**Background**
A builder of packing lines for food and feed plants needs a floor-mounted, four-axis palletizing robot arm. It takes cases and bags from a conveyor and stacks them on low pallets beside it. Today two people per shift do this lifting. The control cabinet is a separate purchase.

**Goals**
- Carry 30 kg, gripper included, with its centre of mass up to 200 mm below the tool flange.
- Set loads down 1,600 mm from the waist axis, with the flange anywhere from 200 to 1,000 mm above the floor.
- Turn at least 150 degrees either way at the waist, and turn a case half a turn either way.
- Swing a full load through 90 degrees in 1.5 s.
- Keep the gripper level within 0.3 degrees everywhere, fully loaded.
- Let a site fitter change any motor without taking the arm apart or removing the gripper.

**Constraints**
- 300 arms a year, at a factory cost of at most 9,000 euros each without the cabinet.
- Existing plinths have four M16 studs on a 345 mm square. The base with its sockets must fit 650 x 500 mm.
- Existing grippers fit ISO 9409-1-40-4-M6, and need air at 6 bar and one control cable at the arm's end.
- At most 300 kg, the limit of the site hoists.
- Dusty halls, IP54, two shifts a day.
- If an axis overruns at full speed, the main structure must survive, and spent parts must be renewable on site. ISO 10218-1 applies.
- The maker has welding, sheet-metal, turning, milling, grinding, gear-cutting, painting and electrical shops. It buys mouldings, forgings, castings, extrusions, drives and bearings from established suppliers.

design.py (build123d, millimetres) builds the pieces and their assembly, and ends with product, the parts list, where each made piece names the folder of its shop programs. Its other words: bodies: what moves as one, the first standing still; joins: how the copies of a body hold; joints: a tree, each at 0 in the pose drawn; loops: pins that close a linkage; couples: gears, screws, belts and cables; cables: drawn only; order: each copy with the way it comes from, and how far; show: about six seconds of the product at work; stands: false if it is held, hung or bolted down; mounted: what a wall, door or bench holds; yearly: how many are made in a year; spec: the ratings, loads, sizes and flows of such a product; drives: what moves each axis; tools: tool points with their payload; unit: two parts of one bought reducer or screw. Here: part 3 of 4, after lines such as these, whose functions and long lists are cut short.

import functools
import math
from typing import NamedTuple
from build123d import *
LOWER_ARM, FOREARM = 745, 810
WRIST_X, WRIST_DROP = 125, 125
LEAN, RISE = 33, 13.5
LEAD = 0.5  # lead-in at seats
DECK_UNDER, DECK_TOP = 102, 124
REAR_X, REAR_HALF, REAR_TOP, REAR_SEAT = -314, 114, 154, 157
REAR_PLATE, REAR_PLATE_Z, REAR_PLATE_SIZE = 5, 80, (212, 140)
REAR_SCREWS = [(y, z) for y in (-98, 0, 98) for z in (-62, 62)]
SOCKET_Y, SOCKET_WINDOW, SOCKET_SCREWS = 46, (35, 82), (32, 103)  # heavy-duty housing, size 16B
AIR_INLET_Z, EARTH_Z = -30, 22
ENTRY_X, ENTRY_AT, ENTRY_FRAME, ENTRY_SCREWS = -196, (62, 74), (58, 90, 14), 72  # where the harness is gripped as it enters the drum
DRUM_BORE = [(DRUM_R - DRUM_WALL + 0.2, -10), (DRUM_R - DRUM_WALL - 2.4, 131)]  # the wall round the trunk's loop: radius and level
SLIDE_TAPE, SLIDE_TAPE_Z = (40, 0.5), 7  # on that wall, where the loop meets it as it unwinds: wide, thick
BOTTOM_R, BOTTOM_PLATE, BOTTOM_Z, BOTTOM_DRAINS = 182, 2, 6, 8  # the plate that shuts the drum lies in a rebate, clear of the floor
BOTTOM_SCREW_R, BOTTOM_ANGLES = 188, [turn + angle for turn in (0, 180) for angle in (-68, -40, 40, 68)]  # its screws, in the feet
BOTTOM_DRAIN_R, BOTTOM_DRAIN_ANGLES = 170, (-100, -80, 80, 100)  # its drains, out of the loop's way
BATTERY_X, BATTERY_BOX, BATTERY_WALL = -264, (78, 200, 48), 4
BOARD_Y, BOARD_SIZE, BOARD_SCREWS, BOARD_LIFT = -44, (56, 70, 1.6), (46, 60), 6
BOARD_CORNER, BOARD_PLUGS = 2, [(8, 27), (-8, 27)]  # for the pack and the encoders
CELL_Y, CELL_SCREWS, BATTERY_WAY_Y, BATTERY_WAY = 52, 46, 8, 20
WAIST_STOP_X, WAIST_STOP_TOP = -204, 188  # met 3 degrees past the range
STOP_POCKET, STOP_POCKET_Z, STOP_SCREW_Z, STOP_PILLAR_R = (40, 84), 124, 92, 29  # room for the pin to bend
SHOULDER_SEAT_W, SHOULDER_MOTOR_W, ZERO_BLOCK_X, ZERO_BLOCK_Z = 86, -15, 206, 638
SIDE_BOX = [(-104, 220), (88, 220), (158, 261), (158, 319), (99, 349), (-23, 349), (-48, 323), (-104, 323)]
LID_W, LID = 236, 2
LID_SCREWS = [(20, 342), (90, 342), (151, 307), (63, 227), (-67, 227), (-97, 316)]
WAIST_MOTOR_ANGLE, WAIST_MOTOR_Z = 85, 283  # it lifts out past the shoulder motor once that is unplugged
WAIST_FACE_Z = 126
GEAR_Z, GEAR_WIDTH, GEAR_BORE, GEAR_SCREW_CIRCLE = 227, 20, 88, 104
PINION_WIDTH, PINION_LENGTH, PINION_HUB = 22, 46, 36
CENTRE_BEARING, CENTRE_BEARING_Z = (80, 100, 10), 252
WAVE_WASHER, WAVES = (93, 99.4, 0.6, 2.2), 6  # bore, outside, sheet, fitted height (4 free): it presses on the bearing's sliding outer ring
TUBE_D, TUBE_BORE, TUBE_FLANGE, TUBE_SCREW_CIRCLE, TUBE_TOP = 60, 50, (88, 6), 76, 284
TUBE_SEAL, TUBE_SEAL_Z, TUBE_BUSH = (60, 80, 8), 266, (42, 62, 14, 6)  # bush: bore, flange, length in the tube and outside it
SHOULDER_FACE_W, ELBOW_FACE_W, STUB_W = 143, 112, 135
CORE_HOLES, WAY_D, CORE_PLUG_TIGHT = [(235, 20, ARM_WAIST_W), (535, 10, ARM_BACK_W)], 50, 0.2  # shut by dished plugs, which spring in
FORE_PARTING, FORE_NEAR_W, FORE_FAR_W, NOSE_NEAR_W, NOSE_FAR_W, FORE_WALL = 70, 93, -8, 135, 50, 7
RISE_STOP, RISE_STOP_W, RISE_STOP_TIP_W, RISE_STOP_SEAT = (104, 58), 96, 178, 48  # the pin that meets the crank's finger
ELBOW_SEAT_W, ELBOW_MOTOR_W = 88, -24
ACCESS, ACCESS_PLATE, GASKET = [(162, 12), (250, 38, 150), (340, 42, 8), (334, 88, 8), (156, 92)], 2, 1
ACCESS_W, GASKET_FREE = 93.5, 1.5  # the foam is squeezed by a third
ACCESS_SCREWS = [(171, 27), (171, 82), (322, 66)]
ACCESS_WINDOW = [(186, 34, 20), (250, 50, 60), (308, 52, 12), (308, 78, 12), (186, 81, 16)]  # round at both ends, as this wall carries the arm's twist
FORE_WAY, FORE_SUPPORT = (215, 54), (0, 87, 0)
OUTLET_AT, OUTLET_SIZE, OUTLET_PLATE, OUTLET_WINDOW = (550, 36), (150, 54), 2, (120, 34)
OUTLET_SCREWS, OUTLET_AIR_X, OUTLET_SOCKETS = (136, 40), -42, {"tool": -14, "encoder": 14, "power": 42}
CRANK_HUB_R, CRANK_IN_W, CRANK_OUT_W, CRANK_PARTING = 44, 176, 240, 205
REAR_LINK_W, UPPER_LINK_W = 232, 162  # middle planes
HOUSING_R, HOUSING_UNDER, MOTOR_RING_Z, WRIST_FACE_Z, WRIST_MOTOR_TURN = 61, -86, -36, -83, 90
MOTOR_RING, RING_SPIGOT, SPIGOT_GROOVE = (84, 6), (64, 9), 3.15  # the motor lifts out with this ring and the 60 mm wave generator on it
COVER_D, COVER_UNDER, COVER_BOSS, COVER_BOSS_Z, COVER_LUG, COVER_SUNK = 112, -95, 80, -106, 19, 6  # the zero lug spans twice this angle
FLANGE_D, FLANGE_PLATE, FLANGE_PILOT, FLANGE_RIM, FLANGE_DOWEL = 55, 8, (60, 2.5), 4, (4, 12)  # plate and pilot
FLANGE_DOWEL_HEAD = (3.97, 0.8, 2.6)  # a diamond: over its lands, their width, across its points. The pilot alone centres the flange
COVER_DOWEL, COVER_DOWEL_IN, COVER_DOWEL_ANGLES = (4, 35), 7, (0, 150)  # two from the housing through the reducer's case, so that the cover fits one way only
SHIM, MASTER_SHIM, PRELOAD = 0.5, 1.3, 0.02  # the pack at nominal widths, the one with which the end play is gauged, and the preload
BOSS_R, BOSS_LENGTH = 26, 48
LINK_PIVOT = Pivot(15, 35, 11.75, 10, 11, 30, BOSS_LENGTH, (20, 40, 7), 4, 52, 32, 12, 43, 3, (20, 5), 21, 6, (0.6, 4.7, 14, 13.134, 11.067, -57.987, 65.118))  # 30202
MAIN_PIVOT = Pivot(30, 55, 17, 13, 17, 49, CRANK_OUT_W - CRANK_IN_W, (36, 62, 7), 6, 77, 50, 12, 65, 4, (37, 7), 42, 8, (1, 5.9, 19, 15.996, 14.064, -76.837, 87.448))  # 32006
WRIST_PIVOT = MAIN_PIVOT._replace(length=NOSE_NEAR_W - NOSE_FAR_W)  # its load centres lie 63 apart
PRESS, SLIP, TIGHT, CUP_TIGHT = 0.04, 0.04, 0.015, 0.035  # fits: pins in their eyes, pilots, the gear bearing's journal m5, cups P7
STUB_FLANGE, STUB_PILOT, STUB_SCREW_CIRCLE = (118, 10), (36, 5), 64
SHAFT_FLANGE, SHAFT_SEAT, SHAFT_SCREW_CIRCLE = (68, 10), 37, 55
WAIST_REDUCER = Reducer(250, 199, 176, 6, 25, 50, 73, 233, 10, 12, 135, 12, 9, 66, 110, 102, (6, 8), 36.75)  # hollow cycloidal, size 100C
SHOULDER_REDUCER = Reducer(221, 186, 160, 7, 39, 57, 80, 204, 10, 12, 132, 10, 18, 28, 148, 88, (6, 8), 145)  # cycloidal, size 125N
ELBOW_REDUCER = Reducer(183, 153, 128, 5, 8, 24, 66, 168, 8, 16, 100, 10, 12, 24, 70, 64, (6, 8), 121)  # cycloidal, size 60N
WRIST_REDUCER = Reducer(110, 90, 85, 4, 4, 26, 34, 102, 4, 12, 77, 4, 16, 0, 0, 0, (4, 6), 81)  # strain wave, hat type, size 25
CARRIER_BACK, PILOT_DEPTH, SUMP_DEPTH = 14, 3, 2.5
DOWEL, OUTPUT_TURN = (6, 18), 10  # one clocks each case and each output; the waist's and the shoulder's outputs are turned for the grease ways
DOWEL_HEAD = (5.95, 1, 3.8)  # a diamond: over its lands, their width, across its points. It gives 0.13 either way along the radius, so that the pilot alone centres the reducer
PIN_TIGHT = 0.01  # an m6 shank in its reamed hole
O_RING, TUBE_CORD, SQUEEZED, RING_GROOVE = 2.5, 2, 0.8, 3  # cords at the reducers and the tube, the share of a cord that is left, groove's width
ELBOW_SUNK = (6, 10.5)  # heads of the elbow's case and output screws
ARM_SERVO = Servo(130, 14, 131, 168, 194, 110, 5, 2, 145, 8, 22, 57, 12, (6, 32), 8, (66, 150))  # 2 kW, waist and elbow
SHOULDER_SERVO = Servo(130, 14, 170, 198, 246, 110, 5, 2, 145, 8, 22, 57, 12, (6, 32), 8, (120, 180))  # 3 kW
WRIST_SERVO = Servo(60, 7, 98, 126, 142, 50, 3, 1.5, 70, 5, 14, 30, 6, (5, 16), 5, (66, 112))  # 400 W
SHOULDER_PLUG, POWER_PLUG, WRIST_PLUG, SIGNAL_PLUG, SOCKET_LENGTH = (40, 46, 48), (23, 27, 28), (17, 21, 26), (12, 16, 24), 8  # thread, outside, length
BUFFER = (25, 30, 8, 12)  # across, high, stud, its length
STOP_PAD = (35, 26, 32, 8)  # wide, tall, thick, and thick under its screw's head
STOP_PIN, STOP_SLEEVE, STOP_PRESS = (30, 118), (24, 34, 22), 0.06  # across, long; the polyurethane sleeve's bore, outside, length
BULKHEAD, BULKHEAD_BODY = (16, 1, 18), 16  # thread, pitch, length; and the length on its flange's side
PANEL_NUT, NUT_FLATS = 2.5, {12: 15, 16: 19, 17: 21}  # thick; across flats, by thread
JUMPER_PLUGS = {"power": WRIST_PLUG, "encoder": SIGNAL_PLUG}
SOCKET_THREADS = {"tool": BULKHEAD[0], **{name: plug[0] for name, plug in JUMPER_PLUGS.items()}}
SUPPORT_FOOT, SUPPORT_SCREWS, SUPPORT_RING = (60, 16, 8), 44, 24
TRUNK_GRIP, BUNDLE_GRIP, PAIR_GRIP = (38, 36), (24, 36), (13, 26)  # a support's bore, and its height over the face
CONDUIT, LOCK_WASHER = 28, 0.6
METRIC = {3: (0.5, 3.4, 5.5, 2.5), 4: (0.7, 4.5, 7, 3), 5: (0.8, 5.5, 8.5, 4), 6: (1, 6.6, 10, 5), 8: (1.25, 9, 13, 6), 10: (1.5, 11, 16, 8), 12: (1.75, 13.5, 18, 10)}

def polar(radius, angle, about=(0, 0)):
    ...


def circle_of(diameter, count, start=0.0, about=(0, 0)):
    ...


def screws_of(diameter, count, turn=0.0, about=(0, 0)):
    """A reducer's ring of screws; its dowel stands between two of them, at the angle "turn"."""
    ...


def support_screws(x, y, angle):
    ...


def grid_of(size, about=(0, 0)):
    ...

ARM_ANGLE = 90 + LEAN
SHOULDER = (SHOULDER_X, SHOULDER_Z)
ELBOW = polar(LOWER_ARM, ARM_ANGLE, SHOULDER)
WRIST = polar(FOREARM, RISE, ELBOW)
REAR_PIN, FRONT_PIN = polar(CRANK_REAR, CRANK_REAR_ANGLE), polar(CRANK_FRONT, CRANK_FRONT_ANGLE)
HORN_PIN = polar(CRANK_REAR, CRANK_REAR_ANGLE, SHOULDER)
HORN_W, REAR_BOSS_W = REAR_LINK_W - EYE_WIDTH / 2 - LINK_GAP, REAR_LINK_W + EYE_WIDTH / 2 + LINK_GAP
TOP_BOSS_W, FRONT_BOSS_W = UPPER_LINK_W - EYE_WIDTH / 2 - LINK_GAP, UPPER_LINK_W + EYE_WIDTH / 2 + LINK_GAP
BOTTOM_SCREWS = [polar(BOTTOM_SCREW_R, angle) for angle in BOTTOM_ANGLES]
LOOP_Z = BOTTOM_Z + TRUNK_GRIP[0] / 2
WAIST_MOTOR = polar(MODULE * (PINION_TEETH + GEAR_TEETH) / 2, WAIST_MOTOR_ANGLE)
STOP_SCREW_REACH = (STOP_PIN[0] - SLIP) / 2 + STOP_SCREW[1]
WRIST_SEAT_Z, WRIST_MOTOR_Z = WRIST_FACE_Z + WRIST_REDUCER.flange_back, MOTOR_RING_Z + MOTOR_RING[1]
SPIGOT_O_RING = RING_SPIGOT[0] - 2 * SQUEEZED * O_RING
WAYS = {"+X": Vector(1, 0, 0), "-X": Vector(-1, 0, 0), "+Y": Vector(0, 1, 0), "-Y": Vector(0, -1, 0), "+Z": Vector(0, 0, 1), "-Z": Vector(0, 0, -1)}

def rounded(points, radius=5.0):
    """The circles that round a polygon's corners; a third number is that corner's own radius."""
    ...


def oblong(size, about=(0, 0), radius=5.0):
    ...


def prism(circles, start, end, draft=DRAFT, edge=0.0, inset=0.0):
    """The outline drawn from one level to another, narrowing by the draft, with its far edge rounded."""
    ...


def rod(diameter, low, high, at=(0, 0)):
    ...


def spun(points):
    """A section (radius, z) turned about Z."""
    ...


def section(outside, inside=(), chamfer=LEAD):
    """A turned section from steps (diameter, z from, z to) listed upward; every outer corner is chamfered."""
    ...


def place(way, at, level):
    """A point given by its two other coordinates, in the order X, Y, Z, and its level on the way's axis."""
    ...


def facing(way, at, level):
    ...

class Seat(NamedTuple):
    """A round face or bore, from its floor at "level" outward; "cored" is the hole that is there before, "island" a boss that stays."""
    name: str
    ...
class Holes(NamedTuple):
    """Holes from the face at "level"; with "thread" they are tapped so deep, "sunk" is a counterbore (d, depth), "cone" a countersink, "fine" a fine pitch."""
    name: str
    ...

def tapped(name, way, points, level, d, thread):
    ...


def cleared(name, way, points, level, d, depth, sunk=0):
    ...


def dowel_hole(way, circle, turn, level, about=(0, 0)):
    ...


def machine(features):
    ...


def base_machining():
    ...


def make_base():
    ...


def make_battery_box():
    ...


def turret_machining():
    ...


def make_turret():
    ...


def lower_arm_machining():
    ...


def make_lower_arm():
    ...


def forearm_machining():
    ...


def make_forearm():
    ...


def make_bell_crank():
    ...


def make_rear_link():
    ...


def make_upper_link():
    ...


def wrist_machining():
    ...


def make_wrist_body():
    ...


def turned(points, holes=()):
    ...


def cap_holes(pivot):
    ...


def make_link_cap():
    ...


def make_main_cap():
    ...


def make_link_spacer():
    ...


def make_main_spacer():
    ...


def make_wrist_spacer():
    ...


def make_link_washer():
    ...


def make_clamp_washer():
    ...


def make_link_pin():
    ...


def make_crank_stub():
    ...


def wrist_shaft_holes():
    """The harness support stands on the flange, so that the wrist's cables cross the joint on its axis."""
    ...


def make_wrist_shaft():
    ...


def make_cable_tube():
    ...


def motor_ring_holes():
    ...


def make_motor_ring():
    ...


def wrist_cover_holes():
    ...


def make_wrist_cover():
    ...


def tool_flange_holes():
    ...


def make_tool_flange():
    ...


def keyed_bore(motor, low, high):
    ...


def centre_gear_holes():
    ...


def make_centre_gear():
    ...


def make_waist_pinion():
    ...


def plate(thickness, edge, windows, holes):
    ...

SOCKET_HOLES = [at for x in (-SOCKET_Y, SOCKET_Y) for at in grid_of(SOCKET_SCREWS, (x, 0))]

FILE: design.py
BOTTOM_EDGE = [circle for a in BOTTOM_ANGLES for circle in ((0, 0, BOTTOM_R), (*polar(BOTTOM_R + 5.5, a - 4), -5), (*polar(BOTTOM_SCREW_R, a), 7), (*polar(BOTTOM_R + 5.5, a + 4), -5))]
BOTTOM = (BOTTOM_PLATE, BOTTOM_EDGE, [], [(METRIC[4][1], BOTTOM_SCREWS), (BOTTOM_DRAINS, [polar(BOTTOM_DRAIN_R, angle) for angle in BOTTOM_DRAIN_ANGLES])])
SIDE_LID = (LID, rounded(SIDE_BOX, 4), [], [(METRIC[4][1], LID_SCREWS)])
ACCESS_COVER = (ACCESS_PLATE, rounded(ACCESS), [], [(METRIC[4][1], ACCESS_SCREWS)])
ACCESS_GASKET = (GASKET_FREE, rounded(ACCESS), [rounded(ACCESS_WINDOW)], [(METRIC[4][1], ACCESS_SCREWS)])
CONNECTOR_PLATE = (REAR_PLATE, oblong(REAR_PLATE_SIZE, radius=8), [oblong(SOCKET_WINDOW, (x, 0), 3) for x in (-SOCKET_Y, SOCKET_Y)],
                   [(METRIC[5][1], REAR_SCREWS), (BULKHEAD[0] + 0.5, [(0, AIR_INLET_Z)])])
OUTLET = (OUTLET_PLATE, oblong(OUTLET_SIZE), [], [(METRIC[4][1], grid_of(OUTLET_SCREWS)), (BULKHEAD[0] + 0.5, [(OUTLET_AIR_X, 0)]), *[(SOCKET_THREADS[name] + 0.5, [(x, 0)]) for name, x in OUTLET_SOCKETS.items()]])


def make_bottom_plate():
    """Shuts the drum, and is the tray on which the trunk's loop slides."""
    return plate(*BOTTOM)


def make_side_lid():
    return plate(*SIDE_LID)


def make_access_plate():
    return plate(*ACCESS_COVER)


def make_access_gasket():
    return plate(*ACCESS_GASKET)


def make_connector_plate():
    return plate(*CONNECTOR_PLATE[:3], [*CONNECTOR_PLATE[3], (4, SOCKET_HOLES), (5, [(0, EARTH_Z)])])


def make_outlet_plate():
    return plate(*OUTLET)


def make_battery_board():
    return plate(BOARD_SIZE[2], oblong(BOARD_SIZE[:2], radius=BOARD_CORNER), [], [(3.2, grid_of(BOARD_SCREWS))])


# ---- Bought reducers
def reducer_case(drive, holes, bore=None):
    body, ring, seal = drive.body / 2, drive.output / 2 + 0.05, drive.output / 2 + drive.seal[0]
    mouth, groove = -drive.nose - drive.seal[1], -drive.flange_back - 1.5
    pins = [(ring, -drive.length), *[(ring + step, z) for step, z in ((0, 24 - drive.length), (-6, 24 - drive.length), (-6, mouth - 10), (0, mouth - 10))]]
    nose = [(body, -drive.nose), (body, -drive.flange_front)] if drive.nose < drive.flange_front else []
    with BuildPart() as case:
        add(spun([(ring, mouth), (seal, mouth), (seal, -drive.nose), *nose, (drive.flange / 2, -drive.flange_front), (drive.flange / 2, -drive.flange_back),
                  (body, -drive.flange_back), (body, groove), (body - SQUEEZED * O_RING, groove), (body - SQUEEZED * O_RING, groove - 1.35 * O_RING), (body, groove - 1.35 * O_RING),
                  (body, 0.8 - drive.length), (body - 0.8, -drive.length), *(bore or pins)]))
        machine(holes)
    return case.part


def reducer_carrier(drive, holes):
    rim, back, front = drive.output / 2, CARRIER_BACK - drive.length, -drive.nose - drive.seal[1] - 9.9
    with BuildPart() as carrier:
        add(spun([(drive.way / 2, 0), (rim - 0.8, 0), (rim, -0.8), (rim, front), (rim - 6, front), (rim - 6, 23.9 - drive.length), (rim, 23.9 - drive.length), (rim, back), (drive.way / 2, back)]))
        machine(holes)
    return carrier.part


def case_holes(drive):
    points, thick = screws_of(drive.case_circle, drive.case_count), drive.flange_back - drive.flange_front
    through = Holes("cover dowels", "+Z", [polar(drive.case_circle / 2, -90 - angle) for angle in COVER_DOWEL_ANGLES], -drive.flange_front, COVER_DOWEL[0], thick + 1, reamed=True)
    dowel = through if drive is WRIST_REDUCER else dowel_hole("-Z", drive.case_circle, 0, -drive.flange_back)
    if drive is SHOULDER_REDUCER:
        return [Holes("case", "-Z", points, -drive.flange_back, drive.case_screw, thick, thick - 0.5), dowel]
    return [cleared("case", "+Z", points, -drive.flange_front, drive.case_screw, thick + 0.5, ELBOW_SUNK[0] * (drive is ELBOW_REDUCER)), dowel]


def carrier_holes(drive):
    points = screws_of(drive.out_circle, drive.out_count)
    if drive is WRIST_REDUCER:
        return [tapped("output", "+Z", points, 0, drive.out_screw, 10), Holes("dowel", "+Z", [(drive.out_circle / 2, 0)], 0, FLANGE_DOWEL[0], FLANGE_DOWEL[1] / 2)]
    screws = cleared("output", "+Z", points, 0, drive.out_screw, drive.length) if drive is SHOULDER_REDUCER else tapped("output", "+Z", points, 0, drive.out_screw, 20)
    return [screws, dowel_hole("+Z", drive.out_circle, 0, 0), Holes("grease ways", "+Z", circle_of(drive.sump - 10, 3, 60), 0, 8, drive.length)]


def make_waist_reducer_carrier():
    return reducer_carrier(WAIST_REDUCER, [*carrier_holes(WAIST_REDUCER), Seat("journal", "-Z", (0, 0), -40, CENTRE_BEARING[0] + 0.1, 25)])


def sleeve_holes():
    return [Holes("gear", "+Z", circle_of(GEAR_SCREW_CIRCLE, 6), GEAR_Z, 6, 8.5, 8)]


def make_waist_reducer_sleeve():
    """The reducer's hollow input gear, drawn at its height above the floor."""
    low, top = WAIST_FACE_Z + 40.1, CENTRE_BEARING_Z + CENTRE_BEARING[2]
    steps = [(CENTRE_BEARING[0], low, 186), (97, 186, 198), (86, 198, GEAR_Z - 8), (116, GEAR_Z - 8, GEAR_Z), (GEAR_BORE, GEAR_Z, GEAR_Z + GEAR_WIDTH), (86, GEAR_Z + GEAR_WIDTH, CENTRE_BEARING_Z), (CENTRE_BEARING[0] + TIGHT, CENTRE_BEARING_Z, top - 0.3)]
    return turned(section(steps, [(WAIST_REDUCER.way, low, top - 0.3)]), sleeve_holes())


def input_gear(motor, steps):
    """Drawn on its motor's shaft: keyed bore, a web for the end screw, and the stem with the teeth."""
    web = motor.reach + 0.5 + motor.end_screw - 0.5
    with BuildPart() as gear:
        add(spun(section(steps)))
        add(keyed_bore(motor, 0, motor.reach + 0.5), mode=Mode.SUBTRACT)
        add([rod(METRIC[motor.end_screw][1], 0, web), rod(METRIC[motor.end_screw][2] + 1, web, 200)], mode=Mode.SUBTRACT)
    return gear.part


def make_shoulder_reducer_input():
    return input_gear(SHOULDER_SERVO, [(40, SHOULDER_SERVO.collar, 70), (SHOULDER_REDUCER.way - 2, 70, 128)])


def make_elbow_reducer_input():
    return input_gear(ARM_SERVO, [(40, ARM_SERVO.collar, 70), (ELBOW_REDUCER.way - 2, 70, 108)])


def make_wave_generator():
    return input_gear(WRIST_SERVO, [(26, WRIST_SERVO.collar, 37), (60, 37, 47)])


def make_wrist_reducer_case():
    """The cross roller bearing's outer ring, with the hat-shaped flexspline."""
    hat = [(30.1, -34), (30.1, -6), (31.5, -6), (31.5, -24.1), (42.55, -24.1), (42.55, -20.1), (45.05, -20.1), (45.05, -13.9), (42.55, -13.9)]
    return reducer_case(WRIST_REDUCER, case_holes(WRIST_REDUCER), hat)


def make_wrist_reducer_output():
    """The inner ring with the circular spline."""
    pilot, rim = FLANGE_PILOT[0] / 2, WRIST_REDUCER.output / 2
    return turned([(0, -3), (pilot, -3), (pilot, 0), (rim, 0), (rim, -14), (45, -14), (45, -20), (rim, -20), (rim, -24), (31.6, -24), (31.6, -5), (0, -5)], carrier_holes(WRIST_REDUCER))


# ---- Bought servo motors: housing, stator, rotor, brake and encoder
def servo_rooms(motor):
    """Bore and ends of the rooms for winding, brake and encoder."""
    return [(0.8 * motor.square, -0.7 * motor.body, -motor.plate), (0.62 * motor.square, 0.05 * motor.square - motor.block, -0.76 * motor.body), (0.55 * motor.square, 3 - motor.length, -motor.block)]


def servo_sockets(motor):
    """Each socket's level, the height of its foot above the axis, and its plug."""
    side = motor.square / 2
    foot, plug = {ARM_SERVO: (29, POWER_PLUG), SHOULDER_SERVO: (10, SHOULDER_PLUG), WRIST_SERVO: (5, WRIST_PLUG)}[motor]
    return [(-motor.sockets[0], side + foot, plug), (-motor.sockets[1], side + 4, SIGNAL_PLUG)]


def servo_housing(motor):
    side, bolt = motor.square, motor.circle / 2 / math.sqrt(2)
    nook, step = METRIC[motor.screw][2] / 2 + 2, 14 if motor is ARM_SERVO else 2
    with BuildPart() as housing:
        add(prism(oblong((side, side), radius=0.12 * side), 0, -motor.body, 0, 1.5))
        add(prism(oblong((side - step, side - step), radius=0.2 * side), -motor.body, -motor.block, 0, 2))
        add([prism(oblong((40, 40), (x * (bolt - nook + 20), y * (bolt - nook + 20)), nook), -motor.plate, -motor.length, 0) for x, y in grid_of((2, 2))], mode=Mode.SUBTRACT)
        add([rod(motor.pilot, 0, motor.spigot), rod(0.7 * side, -motor.length, -motor.block)])
        if motor is ARM_SERVO:  # cooling ribs on three sides
            add([Rot(0, 0, a) * Solid.make_box(5, 5, motor.body - 30, Plane((x - 2.5, side / 2 - 4, 5 - motor.body))) for a in (0, 90, 270) for x in (-36, -26, -16, 16, 26, 36)], mode=Mode.SUBTRACT)
            add([rod(8.5, -motor.block - 5, -motor.block, at) for at in circle_of(110, 4, 45)])  # heads of the tie screws
        if motor is SHOULDER_SERVO:  # finned encoder cap
            add([Rot(0, 0, a) * Solid.make_box(10, 4, 36, Plane((0.35 * side - 6, -2, -motor.length))) for a in range(0, 360, 15)], mode=Mode.SUBTRACT)
        if motor is WRIST_SERVO:  # cover over the winding's ends
            add(Plane.XZ * prism(oblong((30, 32), (0, -30), 4), 1 - side / 2, -side / 2 - 9, 10, 2))
            add([Plane.XZ * rod(5, -side / 2 - 11, -side / 2, (x, -21)) for x in (-8, 8)])  # its screws' heads
        for level, foot, plug in servo_sockets(motor):
            add(Plane.XZ * (prism(oblong((plug[1] + 2, plug[1] + 2), (0, level), 3), foot, (side - step) / 2 - 2, -10) + rod(plug[0], foot, foot + SOCKET_LENGTH, (0, level))))
        add([rod(*room) for room in servo_rooms(motor)] + [rod(motor.shaft + 6.1, 3 - motor.length, 10)], mode=Mode.SUBTRACT)
        add([rod(METRIC[motor.screw][1], -motor.plate, 0, at) for at in circle_of(motor.circle, 4, 45)], mode=Mode.SUBTRACT)
    return housing.part


def key_level(motor):
    return (motor.collar + motor.reach) / 2


def key_solid(motor):
    """A parallel key, form A, lying in its shaft's keyway."""
    width, length = motor.key
    return Plane.YZ * prism([(0, key_level(motor) + s * (length - width) / 2, width / 2) for s in (-1, 1)], motor.shaft / 2 - 0.6 * width, motor.shaft / 2 + 0.4 * width, 0)


def rotor_holes(motor):
    return [tapped("end screw", "+Z", [(0, 0)], motor.reach, motor.end_screw, 2.5 * motor.end_screw)]


def servo_rotor(motor):
    _, low, high = servo_rooms(motor)[0]
    with BuildPart() as rotor:
        add(spun(section([(motor.shaft + 6, 8 - motor.length, low + 0.1), (0.48 * motor.square, low + 0.1, high - 0.1), (motor.shaft + 6, high - 0.1, motor.collar), (motor.shaft, motor.collar, motor.reach)])))
        add(key_solid(motor), mode=Mode.SUBTRACT)
        machine(rotor_holes(motor))
    return rotor.part


def servo_inside(motor, room):
    """Stator (0), brake (1) or encoder (2)."""
    diameter, low, high = servo_rooms(motor)[room]
    return ring(0.48 * motor.square + 1 if room == 0 else motor.shaft + 7, diameter, low + 2, high)


def socket_places(motor):
    return [(Plane.XZ.location * Pos(0, level, foot), plug) for level, foot, plug in servo_sockets(motor)]


def make_plug(plug):
    thread, outside, length = plug
    return turned(section([(outside, 0, 0.45 * length), (outside - 2, 0.45 * length, length)], [(thread, 0, SOCKET_LENGTH + 0.5), (0, SOCKET_LENGTH + 0.5, length)]))


# ---- Bought bearings, seals, fasteners and fittings
def ring(bore, outside, low, high):
    return turned([(bore / 2, low), (outside / 2, low), (outside / 2, high), (bore / 2, high)])


def make_bearing_cup(pivot):
    corner, _, _, angle, _, apex, _ = pivot.rollers
    slope, upright = math.tan(math.radians(angle)), (Align.CENTER, Align.CENTER, Align.MIN)
    with BuildPart() as cup:
        Cylinder(pivot.outer / 2, pivot.cup, align=upright)
        fillet(cup.edges().filter_by(GeomType.CIRCLE).sort_by(Axis.Z)[0], corner)
        Cone(0.04 - apex * slope, 0.04 + (pivot.cup - apex) * slope, pivot.cup, align=upright, mode=Mode.SUBTRACT)
    return cup.part


def make_bearing_cone(pivot):
    """Inner ring with its rollers and cage."""
    corner, roller, count, angle, lean, apex, way = pivot.rollers
    half = math.radians(angle - lean)
    slope, long, front = math.tan(math.radians(lean) - half), 0.68 * pivot.cone, pivot.width - pivot.cone
    low, high = pivot.width - 0.87 * pivot.cone, pivot.width - 0.19 * pivot.cone
    r_low, r_high = ((z - apex) * slope + 0.05 for z in (low, high))
    cage, flare = (pivot.bore + pivot.outer) / 4 + 0.2 * roller, 0.41 * pivot.cone * math.tan(math.radians(lean))
    with BuildPart() as cone:
        with Locations((0, 0, (low + high) / 2)):
            Cone(cage - flare, cage + flare, 0.82 * pivot.cone)
            Cone(cage - flare - 0.12 * roller, cage + flare - 0.12 * roller, 0.82 * pivot.cone, mode=Mode.SUBTRACT)
        with Locations(*[Rot(0, 0, 360 * k / count) * Pos(0, 0, apex) * Rot(0, lean, 0) * Pos(0, 0, way) for k in range(count)]):
            Cone((way - long / 2) * math.tan(half), (way + long / 2) * math.tan(half), long)
        with BuildSketch(Plane.XZ):
            Polygon((pivot.bore / 2, front), (r_low + 0.12 * roller, front), (r_low + 0.12 * roller, low), (r_low, low), (r_high, high),
                    (r_high + 0.35 * roller, high), (r_high + 0.35 * roller, pivot.width), (pivot.bore / 2, pivot.width), align=None)
        revolve(axis=Axis.Z)
        fillet(cone.edges().filter_by(GeomType.CIRCLE).group_by(Axis.Z)[-1].sort_by(SortBy.RADIUS)[0], corner)
    return cone.part


def make_ball_ring(outer):
    bore, outside, width = CENTRE_BEARING
    split = (bore + outside) / 4
    track = [(split + step + 0.04 * outer, z + 0.04 * outer * lift) for step, z, lift in ((0, width, 0), (0, width - 2, 1), (2, width - 3, 1), (2, 3, -1), (0, 2, -1), (0, 0, 0))]
    return turned([*track, *[((outside if outer else bore) / 2, z) for z in (0, width)]])


def make_lip_seal(shaft, outside, width):
    r, rim = shaft / 2, outside / 2 + 0.1  # the rubber rim is pressed in
    return turned([(r + 0.6, 0), (rim, 0), (rim, width), (rim - 1.5, width), (rim - 1.5, 1.5), (r + 1.8, 1.5), (r + 1.8, width - 1), (r + 0.4, width - 1), (r - 0.15, width - 2), (r + 0.6, 2)])


def reducer_seal_size(drive):
    return drive.output, drive.output + 2 * drive.seal[0], drive.seal[1]


def make_o_ring(bore, cord):
    with BuildPart() as o_ring:
        Torus((bore + cord) / 2, cord / 2)
    return o_ring.part


def make_wave_washer():
    bore, outside, sheet, high = WAVE_WASHER
    wave = lambda d: Edge.make_spline([(*polar(d / 2, a), (high - sheet) * (1 + math.cos(math.radians(WAVES * a))) / 2) for a in range(0, 360, 5)], periodic=True)
    with BuildPart() as washer:
        extrude(Face.make_surface_from_curves(wave(bore), wave(outside)), amount=sheet, dir=(0, 0, 1))
    return washer.part


def hexagon(flats, low, high):
    return Solid.extrude(Face(Wire.make_polygon([(*at, low) for at in circle_of(flats / math.cos(math.pi / 6), 6)])), (0, 0, high - low))


@functools.cache
def make_cap_screw(d, length):
    _, _, head, key = METRIC[d]
    with BuildPart() as screw:
        add(spun([(0, -length), (0.42 * d, -length), (d / 2, 0.08 * d - length), (d / 2, 0), (head / 2, 0), (head / 2, 0.9 * d), (head / 2 - 0.1 * d, d), (0, d)]))
        add(hexagon(key, 0.45 * d, d), mode=Mode.SUBTRACT)
    return screw.part


def make_countersunk_screw(d, length):
    with BuildPart() as screw:
        add(spun([(0, -length), (0.4 * d, -length), (d / 2, 0.1 * d - length), (d / 2, -0.62 * d), (1.12 * d, 0), (0, 0)]))
        add(hexagon(round(1.25 * d) / 2, -0.4 * d, 0), mode=Mode.SUBTRACT)
    return screw.part


@functools.cache
def make_button_screw(length):
    with BuildPart() as screw:
        add(spun([(0, -length), (1.6, -length), (2, 0.4 - length), (2, 0), (3.8, 0), (3.8, 0.4), (3, 1.4), (1.7, 2.2), (0, 2.2)]))
        add(hexagon(2.5, 0.8, 3), mode=Mode.SUBTRACT)
    return screw.part


def make_socket_plug(d, length, key):
    """A grease plug or a set screw."""
    with BuildPart() as plug:
        add(spun(section([(d, -length, 0)])))
        add(hexagon(key, -4, 0), mode=Mode.SUBTRACT)
    return plug.part


def make_diamond_pin(shank, length, head, land, points):
    """A round shank that is pressed in, and a head whose two lands face along Y."""
    tight = (shank + PIN_TIGHT) / 2
    diamond = [(points / 2, 0), (land / 2, head / 2), (-land / 2, head / 2), (-points / 2, 0), (-land / 2, -head / 2), (land / 2, -head / 2)]
    with BuildPart() as pin:
        add(spun(section([(head, length / 2 - 2, length)])))
        with BuildSketch(Plane.XY.offset(length / 2)):
            Polygon(*diamond, align=None)
        extrude(amount=length / 2, mode=Mode.INTERSECT)
        add(spun([(0, 0), (tight - LEAD, 0), (tight, LEAD), (tight, length / 2), (0, length / 2)]))
    return pin.part


def make_panel_nut(d):
    with BuildPart() as nut:
        add(hexagon(NUT_FLATS[d], 0, PANEL_NUT))
        Hole(d / 2)
    return nut.part


def make_buffer():
    across, high, stud, length = BUFFER
    return turned(section([(stud, -length, 0), (across, 0, high)], chamfer=1))


def make_stop_pad():
    wide, tall, thick, floor = STOP_PAD
    with BuildPart() as pad:
        add(prism(oblong((wide, tall), radius=3), 0, thick, 0, 1.5))
        machine([cleared("screw", "+Z", [(0, 0)], thick, 6, thick + 1, thick - floor)])
    return pad.part


def make_stop_sleeve():
    bore, across, length = STOP_SLEEVE
    return ring(bore - 0.6, across, -length, 0)


def make_grommet(hole, wall, cables):
    """Split, with a bore that grips each cable (diameter, x, y); its flange lies under z = 0, and its lip behind the wall."""
    with BuildPart() as grommet:
        add(spun(section([(hole + 7, -3, 0), (hole + 0.6, 0, wall), (hole + 4, wall, wall + 3)], chamfer=0.8)))
        add([rod(d, -3, wall + 3, (x, y)) for d, x, y in cables], mode=Mode.SUBTRACT)
    return grommet.part


def make_tube_bush():
    """Keeps the harness off the steel tube and lets it turn and slide; its mouth is rounded. It is slit, and goes round the harness once the plugs are through."""
    bore, flange, inside, outside = TUBE_BUSH
    with BuildPart() as bush:
        add(spun([(bore / 2, -inside), (TUBE_BORE / 2 - 0.7, -inside), (TUBE_BORE / 2 + 0.3, 2 - inside), (TUBE_BORE / 2 + 0.3, 0), (flange / 2, 0), (flange / 2, outside), (bore / 2, outside)]))
        fillet(bush.edges().filter_by(GeomType.CIRCLE).group_by(Axis.Z)[-1].sort_by(SortBy.RADIUS)[0], outside - 0.5)
        Box(flange, 1, 2 * (inside + outside), align=(Align.MIN, Align.CENTER, Align.CENTER), mode=Mode.SUBTRACT)
    return bush.part


def make_slide_tape():
    """Its ends butt under the entry hole, where the loop never comes."""
    (wide, thick), ((low_r, low), (high_r, high)) = SLIDE_TAPE, DRUM_BORE
    back = [(low_r + (high_r - low_r) * (z - low) / (high - low), z) for z in (SLIDE_TAPE_Z, SLIDE_TAPE_Z + wide)]
    return turned([*back, *[(r - thick, z) for r, z in back[::-1]]])


def make_core_plug():
    return turned(section([(WAY_D + CORE_PLUG_TIGHT, -7, 0)], [(0, -7, -5.8), (WAY_D - 2.4, -5.8, 0)], 0.3))

def make_support(grip):
    """A foot for two screws, and a hinged clip whose rubber insert grips the cables; these run along X."""
    (bore, height), (long, wide, thick) = grip, SUPPORT_FOOT
    with BuildPart() as support:
        add(prism(oblong((long, wide), radius=6), 0, thick, 0))
        add(Plane.YZ * prism([(0, height, bore / 2 + 7), (3.5 - wide / 2, thick, 3), (wide / 2 - 3.5, thick, 3)], -SUPPORT_RING / 2, SUPPORT_RING / 2, 0))
        add([Plane.YZ * rod(bore, -long, long, (0, height)), *[rod(METRIC[6][1], 0, thick, at) for at in support_screws(0, 0, 0)]], mode=Mode.SUBTRACT)
    return support.part


def make_entry_frame():
    """A split frame whose rubber insert grips the harness."""
    return plate(ENTRY_FRAME[2], oblong(ENTRY_FRAME[:2], radius=27), [], [(TRUNK_GRIP[0], [(0, 0)]), (METRIC[6][1], circle_of(ENTRY_SCREWS, 2, 90))])


def make_bulkhead(neck, bore=0):
    """A round panel fitting with a threaded neck: the push-in union for air, or a socket."""
    length = BULKHEAD[2]
    return turned(section([(neck, -length, 0), (neck + 4, 0, 4), (neck - 1, 4, BULKHEAD_BODY)], [(bore, -length, BULKHEAD_BODY)]))


def make_base_socket():
    """Heavy-duty panel housing, size 16B, with its insert and four latch pins."""
    with BuildPart() as socket:
        add(prism(oblong((43, 113), radius=4), 0, 5, 0))
        add(prism(oblong((43, 93), radius=5), 5, 36, 0, 1))
        add(prism(oblong((35, 84), radius=3), 36, 22, 0), mode=Mode.SUBTRACT)
        add(prism(oblong((30, 76), radius=2), -12, 32, 0))
        add([Plane.YZ * rod(5, -25, 25, (y, 16)) for y in (-28, 28)])
        add([rod(METRIC[4][1], 0, 5, at) for at in grid_of(SOCKET_SCREWS)], mode=Mode.SUBTRACT)
    return socket.part


def make_earth_lug():
    with BuildPart() as lug:
        add(prism([(0, 0, 5), (12, 0, 3)], 0, 1, 0))
        add(Plane.YZ * rod(5, 10, 20, (0, 2.5)))
        add(rod(5.3, 0, 1), mode=Mode.SUBTRACT)
    return lug.part


def make_battery_pack():
    with BuildPart() as pack:
        add(prism(oblong((34, 54), radius=4), 0, 19, 0, 3))
        add(prism(oblong((CELL_SCREWS + 10, 12), radius=4), 0, 3, 0))
        add([rod(3.4, 0, 3, (x * CELL_SCREWS / 2, 0)) for x in (-1, 1)], mode=Mode.SUBTRACT)
    return pack.part


# ---- Where each copy stands
FLIP = Rot(180, 0, 0)


def up(z):
    return Pos(0, 0, z)


def side(at, angle=0.0):
    return Pos(at[0], 0, at[1]) * Rot(90, 0, 0) * Rot(0, 0, angle)


def over(piece, features, name, lift=0.0):
    """Places above the named holes of a piece, facing out."""
    return [piece * facing(f.way, at, f.level).location * up(lift) for f in features if f.name == name for at in f.points]


def astride(piece, features, name="support screws"):
    """The place of a harness support on each pair of its screws."""
    pairs = [(f.way, *(place(f.way, at, f.level) for at in f.points)) for f in features if f.name == name]
    return [piece * Plane((a + b) / 2, x_dir=a - b, z_dir=WAYS[way]).location for way, a, b in pairs]


HOME = Location()
ON_ARM, ON_FOREARM, ON_CRANK, ON_WRIST = side(SHOULDER, ARM_ANGLE), side(ELBOW, RISE), side(ELBOW), side(WRIST)
ON_HEAD, ON_WRIST_AXIS = ON_ARM * Pos(LOWER_ARM, 0), Pos(WRIST[0] + WRIST_X, 0, WRIST[1])
ON_REAR_PLATE = Plane((REAR_X, 0, REAR_PLATE_Z), x_dir=(0, -1, 0), z_dir=(-1, 0, 0)).location
ON_OUTLET = ON_FOREARM * Pos(*OUTLET_AT, FORE_FAR_W - 1) * FLIP
ON_BOARD = Pos(BATTERY_X, BOARD_Y, REAR_SEAT + BOARD_LIFT)
ON_FLANGE = ON_WRIST_AXIS * up(WRIST_FACE_Z) * Rot(0, 0, -90) * FLIP
WAIST_CASE, WAIST_CARRIER = (Rot(0, 0, turn) * up(WAIST_FACE_Z) * FLIP for turn in (WAIST_MOTOR_ANGLE, OUTPUT_TURN))
SHOULDER_CASE, SHOULDER_CARRIER = side(SHOULDER) * up(SHOULDER_FACE_W), ON_ARM * Rot(0, 0, OUTPUT_TURN) * up(SHOULDER_FACE_W)
ELBOW_CASE, ELBOW_CARRIER = ON_FOREARM * up(ELBOW_FACE_W), ON_HEAD * up(ELBOW_FACE_W)
CASES = {"Waist": (WAIST_REDUCER, WAIST_CASE), "Shoulder": (SHOULDER_REDUCER, SHOULDER_CASE), "Elbow": (ELBOW_REDUCER, ELBOW_CASE), "Wrist": (WRIST_REDUCER, ON_FLANGE)}
MOTORS = {"Waist": (ARM_SERVO, Pos(*WAIST_MOTOR, WAIST_MOTOR_Z) * Rot(0, 0, WAIST_MOTOR_ANGLE) * FLIP),
          "Shoulder": (SHOULDER_SERVO, side(SHOULDER, -90) * up(SHOULDER_MOTOR_W)),
          "Elbow": (ARM_SERVO, ON_FOREARM * up(ELBOW_MOTOR_W)),
          "Wrist": (WRIST_SERVO, ON_WRIST_AXIS * up(WRIST_MOTOR_Z) * Rot(0, 0, WRIST_MOTOR_TURN) * FLIP)}
ON_MOTOR_RING = ON_WRIST_AXIS * up(MOTOR_RING_Z)
ON_PINION = MOTORS["Waist"][1] * up(ARM_SERVO.collar + PINION_LENGTH) * FLIP
ON_GEAR = Rot(0, 0, WAIST_MOTOR_ANGLE)
SOCKETS = {axis: [at * socket for socket, _ in socket_places(motor)] for axis, (motor, at) in MOTORS.items()}
# cap faces of the passive pivots: horn, crank's rear, crank's front, wrist's top; crank's hub, forearm's nose
LINK_PIVOTS = [side(HORN_PIN) * up(HORN_W - BOSS_LENGTH) * FLIP, ON_CRANK * Pos(*REAR_PIN, REAR_BOSS_W + BOSS_LENGTH),
               ON_CRANK * Pos(*FRONT_PIN, FRONT_BOSS_W + BOSS_LENGTH), ON_WRIST * Pos(*FRONT_PIN, TOP_BOSS_W - BOSS_LENGTH) * FLIP]
MAIN_PIVOTS = [ON_CRANK * up(CRANK_OUT_W), ON_WRIST * up(NOSE_NEAR_W)]
BASE_CUTS, TURRET_CUTS, ARM_CUTS, FORE_CUTS, WRIST_CUTS = base_machining(), turret_machining(), lower_arm_machining(), forearm_machining(), wrist_machining()
DRILLED = [(HOME, BASE_CUTS), (HOME, TURRET_CUTS), (ON_ARM, ARM_CUTS), (ON_FOREARM, FORE_CUTS), (ON_WRIST, wrist_shaft_holes())]
ON_TRUNK, *CONDUIT_SUPPORTS, ON_PAIR = [at for piece in DRILLED for at in astride(*piece)]
ON_ENTRY = facing("-X", ENTRY_AT, ENTRY_X).location
# sockets in the outlet plate, put in from behind; and the plugs of the wrist's two jumpers on them
ON_SOCKET = {name: ON_OUTLET * Pos(x, 0) * FLIP for name, x in OUTLET_SOCKETS.items()}
ON_JUMPER = {name: ON_SOCKET[name] * FLIP * up(BULKHEAD[2] - SOCKET_LENGTH) for name in JUMPER_PLUGS}
ON_PAD = over(HOME, TURRET_CUTS, "pad screw")[0]
STOP_TIPS = [Pos(WAIST_STOP_X, 0, WAIST_STOP_TOP), ON_FOREARM * Pos(*RISE_STOP, RISE_STOP_TIP_W), *over(ON_ARM, ARM_CUTS, "stop pins", STOP_SLEEVE[2])]
# four on the base's bar, then connector plate, turret and lower arm; each lug points along X
EARTH_POINTS = [*[at * Rot(0, 0, 90) for at in over(HOME, BASE_CUTS, "earth screws")], ON_REAR_PLATE * Pos(0, EARTH_Z) * FLIP * Rot(0, 0, 90),
                *over(HOME, TURRET_CUTS, "earth screw"), *over(ON_ARM, ARM_CUTS, "earth screw")]

# ---- The harness's way. Each cable's diameter and place: in the bundle that goes up the arm, and in the trunk through the waist
BUNDLE = {"elbow power": (9, 0, 4.3), "elbow encoder": (6, -7.6, 3.6), "wrist power": (6, 7.6, 3.6), "wrist encoder": (6, 7.1, -3), "tool": (6, -7.1, -3), "air": (8, 0, -4.3), "arm earth": (4, 4.3, -8.8)}
BUNDLE_Y, WRIST_CABLE_Y, IN_FOREARM = -7, 3.2, ("wrist power", "wrist encoder", "tool", "air")
TRUNK = {"waist power": (9, -10, 6), "waist encoder": (6, -4, 13), "shoulder power": (10, 9, 7), "shoulder encoder": (6, 2, 14), "turret earth": (4, -14, -3),
         **{name: (d, x, y + BUNDLE_Y) for name, (d, x, y) in BUNDLE.items()}}


def via(body, frame, point, way):
    return body, (frame * Pos(*point)).position, ((frame * Pos(*way)).position - frame.position).normalized()


def cross_sections(*legs, start=HOME):
    """The bundle's section at each point, carried round the bends; a third number is the half length over which it is gripped there."""
    sections, across, before = [], Plane(start).x_dir, Plane(start).z_dir
    for body, frame, points in legs:
        for point, way, *grip in points:
            _, point, way = via(body, frame, point, way)
            if before.cross(way).length > 1e-6:
                across = across.rotate(Axis((0, 0, 0), before.cross(way)), before.get_angle(way))
            sections.append((body, Plane(point, x_dir=across, z_dir=way).location, sum(grip)))
            before = way
    return sections


def held(body, support, grip=BUNDLE_GRIP):
    return body, support, [((0, 0, grip[1]), (1, 0, 0), SUPPORT_RING / 2)]


# The trunk's leads are gripped only by the entry frame and by the support on the turret. Between them they are greased and loosely laid up, with no conduit or tie.
# Their loop lies free on the bottom plate and coils like a clock spring: it opens as the waist turns anticlockwise and draws in as it turns clockwise, while the bend
# under the tube swings round. The riser, loose in its two bushes, twists by the rest. The loop is formed to this shape on the harness board, and gripped with the waist at 0
TRUNK_RUN = cross_sections(
    held("turret", ON_TRUNK, TRUNK_GRIP),
    ("base", HOME, [((0, 0, DECK_UNDER + 2), (0, 0, 1)), ((-33, -4, 42), (0.8, 0.25, 0.55)), ((-82, -47, LOOP_Z), (0.4, 0.9, 0)), ((-65, -120, LOOP_Z), (-0.75, 0.65, 0)),
                    ((10, -141, LOOP_Z), (-1, -0.1, 0)), ((103, -76, LOOP_Z), (-0.35, -0.9, 0)), ((74, 30, 30), (0.75, -0.65, -0.1)), ((-36, 68, 54), (1, -0.05, -0.2)),
                    ((ENTRY_X + 6, *ENTRY_AT), (1, 0, 0), ENTRY_FRAME[2] + 8)]))[::-1]
# The shoulder's loop and the elbow's, which goes round the back of its motor, each hang in a conduit between two supports.
# They are 600 and 700 long, and need 500 and 600 at the ends of the ranges
ARM_RUN = cross_sections(
    held("turret", CONDUIT_SUPPORTS[0]),
    ("lower arm", ON_ARM, [((155, 40, -52), (1, 0, -0.93)), ((239, 97, -112), (0.73, 1, -0.05)), ((283, 178, -45), (0.1, 0.25, 1)), ((279, 134, 62), (0, -1, 0.66))]),
    held("lower arm", CONDUIT_SUPPORTS[1]), held("lower arm", CONDUIT_SUPPORTS[2]),
    ("forearm", ON_FOREARM, [((-131, -171, 5), (-1, 0.37, -0.6)), ((-202, -4, -93), (0.43, 1, -0.1))]), held("forearm", CONDUIT_SUPPORTS[3]))
FOREARM_RUN = cross_sections(
    ("forearm", ON_FOREARM, [((*FORE_WAY, FORE_FAR_W - 1), (0, 0, 1), 10), ((FORE_WAY[0] + 50, 60, 46), (1, 0, 0)), ((450, 50, 46), (1, -0.1, 0))]), start=ARM_RUN[-1][1])


def pivot_places(kind, faces, pivots):
    pivot, pairs = pivots[0], list(zip(faces, pivots))
    rings = [at * turn for at, own in pairs for turn in (up(own.seats[0]) * FLIP, up(own.seats[1]))]
    washer = pivot.seats[1] + pivot.width
    return {f"{kind} bearing cup": rings, f"{kind} bearing cone": rings, f"{kind} cap": faces,
            f"{kind} spacer": [at * up(own.seats[0] + own.cone - own.width) for at, own in pairs],
            f"{kind} shim": [at * up(own.seats[1] + own.width - own.cone - SHIM) for at, own in pairs],
            f"{kind} seal": [at * up(-own.length) for at, own in pairs],
            f"{kind} washer": [at * up(washer) for at in faces],
            f"{kind} end screw": [at * up(washer + pivot.washer[1]) for at in faces],
            f"{kind} cap screw": [spot for at in faces for spot in over(at, cap_holes(pivot), "screws")]}


def over_all(name, lift=0.0):
    return [at for piece, features in DRILLED for at in over(piece, features, name, lift)]


def clocking(at, reducer):
    """A diamond pin's place, turned so that its points lie along the reducer's radius."""
    return Plane(at.position, x_dir=Plane(reducer).x_dir, z_dir=Plane(at).z_dir).location


AT = {**pivot_places("Link", LINK_PIVOTS, [LINK_PIVOT] * 4),
      **pivot_places("Main", MAIN_PIVOTS, [MAIN_PIVOT, WRIST_PIVOT]),
      **{f"{axis} seal": [at * up(-drive.nose) * FLIP] for axis, (drive, at) in CASES.items()},
      **{f"{axis} O-ring": [at * up(-drive.flange_back - 1.5 - 0.675 * O_RING)] for axis, (drive, at) in CASES.items()},
      **{f"{axis} face O-ring": [at * up((SQUEEZED - 0.5) * O_RING)] for axis, (drive, at) in CASES.items() if drive.face_ring},
      **{f"{axis} motor screw": [at * Pos(*spot, -motor.plate) * FLIP for spot in circle_of(motor.circle, 4, 45)] for axis, (motor, at) in MOTORS.items()},
      "Motor O-ring": [MOTORS[axis][1] * up((SQUEEZED - 0.5) * ARM_SERVO.cord) for axis in ("Waist", "Shoulder", "Elbow")],
      "Wrist motor O-ring": [MOTORS["Wrist"][1] * up((SQUEEZED - 0.5) * WRIST_SERVO.cord)],
      "Link pin": LINK_PIVOTS,
      "Waist case screw": over(WAIST_CASE, case_holes(WAIST_REDUCER), "case"),
      "Waist output screw": [at * FLIP for at in over(HOME, BASE_CUTS, "reducer screws", DECK_UNDER - WAIST_FACE_Z)],
      "Shoulder case screw": over(HOME, TURRET_CUTS, "shoulder reducer screws"),
      "Shoulder output screw": over(ON_ARM, ARM_CUTS, "shoulder reducer screws", SHOULDER_REDUCER.length - CARRIER_BACK),
      "Elbow case screw": over(ELBOW_CASE, case_holes(ELBOW_REDUCER), "case", -ELBOW_SUNK[0]),
      "Elbow output screw": over(ON_ARM, ARM_CUTS, "elbow reducer screws", -ELBOW_SUNK[1]),
      "Wrist case screw": over(ON_WRIST_AXIS, wrist_cover_holes(), "screws", -COVER_SUNK),
      "Ring screw": over(ON_MOTOR_RING, motor_ring_holes(), "screws"),
      "Flange screw": over(ON_FLANGE, tool_flange_holes(), "screws"),
      "Gear screw": over(ON_GEAR * up(GEAR_Z), centre_gear_holes(), "screws", -7),
      "Tube screw": over(HOME, BASE_CUTS, "tube screws", TUBE_FLANGE[1]),
      "Stub screw": over(ON_ARM, ARM_CUTS, "stub screws", STUB_FLANGE[1]),
      "Wrist shaft screw": over(ON_WRIST, WRIST_CUTS, "wrist shaft screws", SHAFT_FLANGE[1]),
      "Input screw": [MOTORS[axis][1] * up(ARM_SERVO.reach + ARM_SERVO.end_screw) for axis in ("Shoulder", "Elbow")],
      "Motor key": [MOTORS[axis][1] for axis in ("Waist", "Shoulder", "Elbow")],
      "Power plug": [SOCKETS[axis][0] for axis in ("Waist", "Elbow")],
      "Signal plug": [SOCKETS[axis][1] for axis in MOTORS],
      "Lid screw": over(HOME, TURRET_CUTS, "lid screws", LID),
      "Access screw": over(ON_FOREARM, FORE_CUTS, "access plate screws", GASKET + ACCESS_PLATE),
      "Outlet screw": over(ON_FOREARM, FORE_CUTS, "outlet screws", OUTLET_PLATE),
      "Connector plate screw": over(HOME, BASE_CUTS, "connector plate screws", REAR_PLATE),
      "Socket screw": [ON_REAR_PLATE * Pos(*at, REAR_PLATE + 5) for at in SOCKET_HOLES],
      "Air union": [ON_REAR_PLATE * Pos(0, AIR_INLET_Z, REAR_PLATE), ON_OUTLET * Pos(OUTLET_AIR_X, 0, OUTLET_PLATE)],
      "Panel nut": [ON_REAR_PLATE * Pos(0, AIR_INLET_Z) * FLIP, ON_OUTLET * Pos(OUTLET_AIR_X, 0) * FLIP, ON_SOCKET["tool"] * FLIP * up(OUTLET_PLATE)],
      "Earth washer": EARTH_POINTS,
      "Earth lug": [at * up(LOCK_WASHER) for at in EARTH_POINTS],
      "Earth screw": [at * up(LOCK_WASHER + 1) for at in EARTH_POINTS],
      "Battery box screw": over(HOME, BASE_CUTS, "battery box screws", BATTERY_BOX[2] - 5),
      "Board spacer": [ON_BOARD * Pos(*at, -BOARD_LIFT) for at in grid_of(BOARD_SCREWS)],
      "Board screw": [ON_BOARD * Pos(*at, BOARD_SIZE[2]) for at in grid_of(BOARD_SCREWS)],
      "Pack screw": [Pos(BATTERY_X + x * CELL_SCREWS / 2, CELL_Y, REAR_SEAT + 3) for x in (-1, 1)],
      "Cover dowel": over(ON_WRIST, WRIST_CUTS, "cover dowels", -COVER_DOWEL_IN),
      "Reducer dowel": [clocking(*pair) for pair in zip(over_all("dowel", -DOWEL[1] / 2), (WAIST_CARRIER, WAIST_CASE, SHOULDER_CASE, SHOULDER_CARRIER, ELBOW_CARRIER, ELBOW_CASE))],
      "Stop screw": [facing("-X", (0, STOP_SCREW_Z), WAIST_STOP_X - STOP_SCREW_REACH).location, ON_FOREARM * facing("+Y", (RISE_STOP[0], FORE_PARTING), RISE_STOP[1] + STOP_SCREW_REACH).location],
      "Elbow stop pin": STOP_TIPS[2:],
      "Stop sleeve": STOP_TIPS,
      "Grease plug": over_all("grease port"),
      "Core plug": [ON_ARM * Pos(x, y, w + 2) * FLIP for x, y, w in CORE_HOLES],
      "Tube bush": [up(TUBE_TOP), up(DECK_UNDER - TUBE_FLANGE[1]) * FLIP],
      "Entry screw": over(HOME, BASE_CUTS, "entry screws", ENTRY_FRAME[2]),
      "Bottom screw": over(HOME, BASE_CUTS, "bottom screws", BOTTOM_PLATE),
      "Conduit support": CONDUIT_SUPPORTS,
      "Support screw": over_all("support screws", SUPPORT_FOOT[2])}


def standing(name, piece):
    return [at * piece for at in AT[name]]


if __name__ == "__main__":
    arm_housing, arm_rotor, clamp_washer = servo_housing(ARM_SERVO), servo_rotor(ARM_SERVO), make_clamp_washer()
    arm_stator, arm_brake, arm_encoder = (servo_inside(ARM_SERVO, room) for room in range(3))
    waist, shoulder, elbow, wrist = (at for _, at in MOTORS.values())
    assembly = Compound(children=[
        HOME * make_base(),  # Base-1
        HOME * make_turret(),  # Turret-1
        ON_ARM * make_lower_arm(),  # Lower arm-1
        ON_FOREARM * make_forearm(),  # Forearm-1
        ON_CRANK * make_bell_crank(),  # Bell crank-1
        side(HORN_PIN, ARM_ANGLE) * up(REAR_LINK_W) * make_rear_link(),  # Rear link-1
        ON_CRANK * Pos(*FRONT_PIN, UPPER_LINK_W) * Rot(0, 0, RISE) * make_upper_link(),  # Upper link-1
        ON_WRIST * make_wrist_body(),  # Wrist body-1
        ON_WRIST_AXIS * make_wrist_cover(),  # Wrist cover-1
        ON_MOTOR_RING * make_motor_ring(),  # Motor ring-1
        ON_FLANGE * make_tool_flange(),  # Tool flange-1
        Pos(BATTERY_X, 0, REAR_SEAT) * make_battery_box(),  # Battery box-1
        ON_BOARD * make_battery_board(),  # Battery board-1
        ON_REAR_PLATE * make_connector_plate(),  # Connector plate-1
        up(BOTTOM_Z - BOTTOM_PLATE) * make_bottom_plate(),  # Bottom plate-1
        side((0, 0)) * up(LID_W) * make_side_lid(),  # Side lid-1
        ON_FOREARM * up(ACCESS_W) * make_access_gasket(),  # Access gasket-1
        ON_FOREARM * up(ACCESS_W + GASKET) * make_access_plate(),  # Access plate-1
        ON_OUTLET * make_outlet_plate(),  # Outlet plate-1
        up(DECK_UNDER) * make_cable_tube(),  # Cable tube-1
        ON_GEAR * up(GEAR_Z) * make_centre_gear(),  # Centre gear-1
        ON_PINION * make_waist_pinion(),  # Waist pinion-1
        ON_HEAD * up(STUB_W) * make_crank_stub(),  # Crank stub-1
        ON_WRIST * make_wrist_shaft(),  # Wrist shaft-1
        *standing("Link pin", make_link_pin()),  # Link pin
        *standing("Link cap", make_link_cap()),  # Link cap
        *standing("Link spacer", make_link_spacer()),  # Link spacer
        *standing("Link washer", make_link_washer()),  # Link washer
        *standing("Main cap", make_main_cap()),  # Main cap
        AT["Main spacer"][0] * make_main_spacer(),  # Main spacer-1
        AT["Main spacer"][1] * make_wrist_spacer(),  # Wrist spacer-1
        *standing("Main washer", clamp_washer),  # Clamp washer
        ON_PINION * FLIP * clamp_washer,  # Clamp washer-3
        *standing("Link bearing cup", make_bearing_cup(LINK_PIVOT)),  # Link bearing cup
        *standing("Link bearing cone", make_bearing_cone(LINK_PIVOT)),  # Link bearing cone
        *standing("Main bearing cup", make_bearing_cup(MAIN_PIVOT)),  # Main bearing cup
        *standing("Main bearing cone", make_bearing_cone(MAIN_PIVOT)),  # Main bearing cone
        *standing("Link shim", ring(LINK_PIVOT.bore, LINK_PIVOT.shim, 0, SHIM)),  # Link shim
        *standing("Main shim", ring(MAIN_PIVOT.bore, MAIN_PIVOT.shim, 0, SHIM)),  # Main shim
        *standing("Link seal", make_lip_seal(*LINK_PIVOT.seal)),  # Link seal
        *standing("Main seal", make_lip_seal(*MAIN_PIVOT.seal)),  # Main seal
        WAIST_CASE * reducer_case(WAIST_REDUCER, case_holes(WAIST_REDUCER)),  # Waist reducer case-1
        WAIST_CARRIER * make_waist_reducer_carrier(),  # Waist reducer carrier-1
        ON_GEAR * make_waist_reducer_sleeve(),  # Waist reducer input-1
        SHOULDER_CASE * reducer_case(SHOULDER_REDUCER, case_holes(SHOULDER_REDUCER)),  # Shoulder reducer case-1
        SHOULDER_CARRIER * reducer_carrier(SHOULDER_REDUCER, carrier_holes(SHOULDER_REDUCER)),  # Shoulder reducer carrier-1
        shoulder * make_shoulder_reducer_input(),  # Shoulder reducer input-1
        ELBOW_CASE * reducer_case(ELBOW_REDUCER, case_holes(ELBOW_REDUCER)),  # Elbow reducer case-1
        ELBOW_CARRIER * reducer_carrier(ELBOW_REDUCER, carrier_holes(ELBOW_REDUCER)),  # Elbow reducer carrier-1
        elbow * make_elbow_reducer_input(),  # Elbow reducer input-1
        ON_FLANGE * make_wrist_reducer_case(),  # Wrist reducer case-1
        ON_FLANGE * make_wrist_reducer_output(),  # Wrist reducer carrier-1
        wrist * make_wave_generator(),  # Wrist reducer input-1
        up(CENTRE_BEARING_Z) * make_ball_ring(True),  # Gear bearing outer ring-1
        up(CENTRE_BEARING_Z) * make_ball_ring(False),  # Gear bearing inner ring-1
        up(CENTRE_BEARING_Z + CENTRE_BEARING[2]) * make_wave_washer(),  # Wave washer-1
        up(TUBE_SEAL_Z + TUBE_SEAL[2] + 1) * FLIP * make_lip_seal(*TUBE_SEAL),  # Tube seal-1
        *standing("Waist seal", make_lip_seal(*reducer_seal_size(WAIST_REDUCER))),  # Waist seal
        *standing("Shoulder seal", make_lip_seal(*reducer_seal_size(SHOULDER_REDUCER))),  # Shoulder seal
        *standing("Elbow seal", make_lip_seal(*reducer_seal_size(ELBOW_REDUCER))),  # Elbow seal
        *standing("Wrist seal", make_lip_seal(*reducer_seal_size(WRIST_REDUCER))),  # Wrist seal
        *standing("Waist O-ring", make_o_ring(WAIST_REDUCER.body - 4, O_RING)),  # Waist O-ring
        *standing("Shoulder O-ring", make_o_ring(SHOULDER_REDUCER.body - 4, O_RING)),  # Shoulder O-ring
        *standing("Elbow O-ring", make_o_ring(ELBOW_REDUCER.body - 4, O_RING)),  # Elbow O-ring
        *standing("Wrist O-ring", make_o_ring(WRIST_REDUCER.body - 4, O_RING)),  # Wrist O-ring
        *standing("Waist face O-ring", make_o_ring(WAIST_REDUCER.face_ring, O_RING)),  # Waist face O-ring
        *standing("Shoulder face O-ring", make_o_ring(SHOULDER_REDUCER.face_ring, O_RING)),  # Shoulder face O-ring
        *standing("Elbow face O-ring", make_o_ring(ELBOW_REDUCER.face_ring, O_RING)),  # Elbow face O-ring
        *standing("Motor O-ring", make_o_ring(ARM_SERVO.pilot + 2, ARM_SERVO.cord)),  # Motor O-ring
        *standing("Wrist motor O-ring", make_o_ring(WRIST_SERVO.pilot + 2, WRIST_SERVO.cord)),  # Wrist motor O-ring
        ON_MOTOR_RING * up(-RING_SPIGOT[1] / 2) * make_o_ring(SPIGOT_O_RING, O_RING),  # Spigot O-ring-1
        up(DECK_UNDER + (SQUEEZED - 0.5) * TUBE_CORD) * make_o_ring(TUBE_D + 2, TUBE_CORD),  # Tube O-ring-1
        waist * arm_housing,  # Waist motor-1
        waist * arm_stator,  # Waist stator-1
        waist * arm_rotor,  # Waist rotor-1
        waist * arm_brake,  # Waist brake-1
        waist * arm_encoder,  # Waist encoder-1
        shoulder * servo_housing(SHOULDER_SERVO),  # Shoulder motor-1
        shoulder * servo_inside(SHOULDER_SERVO, 0),  # Shoulder stator-1
        shoulder * servo_rotor(SHOULDER_SERVO),  # Shoulder rotor-1
        shoulder * servo_inside(SHOULDER_SERVO, 1),  # Shoulder brake-1
        shoulder * servo_inside(SHOULDER_SERVO, 2),  # Shoulder encoder-1
        elbow * servo_housing(ARM_SERVO),  # Elbow motor-1
        elbow * servo_inside(ARM_SERVO, 0),  # Elbow stator-1
        elbow * servo_rotor(ARM_SERVO),  # Elbow rotor-1
        elbow * servo_inside(ARM_SERVO, 1),  # Elbow brake-1
        elbow * servo_inside(ARM_SERVO, 2),  # Elbow encoder-1
        wrist * servo_housing(WRIST_SERVO),  # Wrist motor-1
        wrist * servo_inside(WRIST_SERVO, 0),  # Wrist stator-1
        wrist * servo_rotor(WRIST_SERVO),  # Wrist rotor-1
        wrist * servo_inside(WRIST_SERVO, 1),  # Wrist brake-1

        wrist * servo_inside(WRIST_SERVO, 2),  # Wrist encoder-1
        *standing("Motor key", key_solid(ARM_SERVO)),  # Motor key
        wrist * key_solid(WRIST_SERVO),  # Wrist key-1
        ON_FLANGE * Pos(WRIST_REDUCER.out_circle / 2, 0, -FLANGE_DOWEL[1] / 2) * make_diamond_pin(*FLANGE_DOWEL, *FLANGE_DOWEL_HEAD),  # Flange dowel-1
        *standing("Cover dowel", rod(COVER_DOWEL[0], 0, COVER_DOWEL[1])),  # Cover dowel
        *standing("Reducer dowel", make_diamond_pin(*DOWEL, *DOWEL_HEAD)),  # Reducer dowel
        *standing("Power plug", make_plug(POWER_PLUG)),  # Power plug
        *standing("Signal plug", make_plug(SIGNAL_PLUG)),  # Signal plug
        SOCKETS["Shoulder"][0] * make_plug(SHOULDER_PLUG),  # Shoulder power plug-1
        SOCKETS["Wrist"][0] * make_plug(WRIST_PLUG),  # Wrist power plug-1
        ON_REAR_PLATE * Pos(-SOCKET_Y, 0, REAR_PLATE) * make_base_socket(),  # Power socket-1
        ON_REAR_PLATE * Pos(SOCKET_Y, 0, REAR_PLATE) * make_base_socket(),  # Signal socket-1
        *standing("Air union", make_bulkhead(BULKHEAD[0], 6)),  # Air union
        ON_SOCKET["tool"] * make_bulkhead(SOCKET_THREADS["tool"]),  # Tool socket-1
        ON_SOCKET["power"] * make_bulkhead(SOCKET_THREADS["power"]),  # Wrist power socket-1
        ON_SOCKET["encoder"] * make_bulkhead(SOCKET_THREADS["encoder"]),  # Wrist encoder socket-1
        *standing("Panel nut", make_panel_nut(BULKHEAD[0])),  # Panel nut
        ON_SOCKET["power"] * FLIP * up(OUTLET_PLATE) * make_panel_nut(SOCKET_THREADS["power"]),  # Power socket nut-1
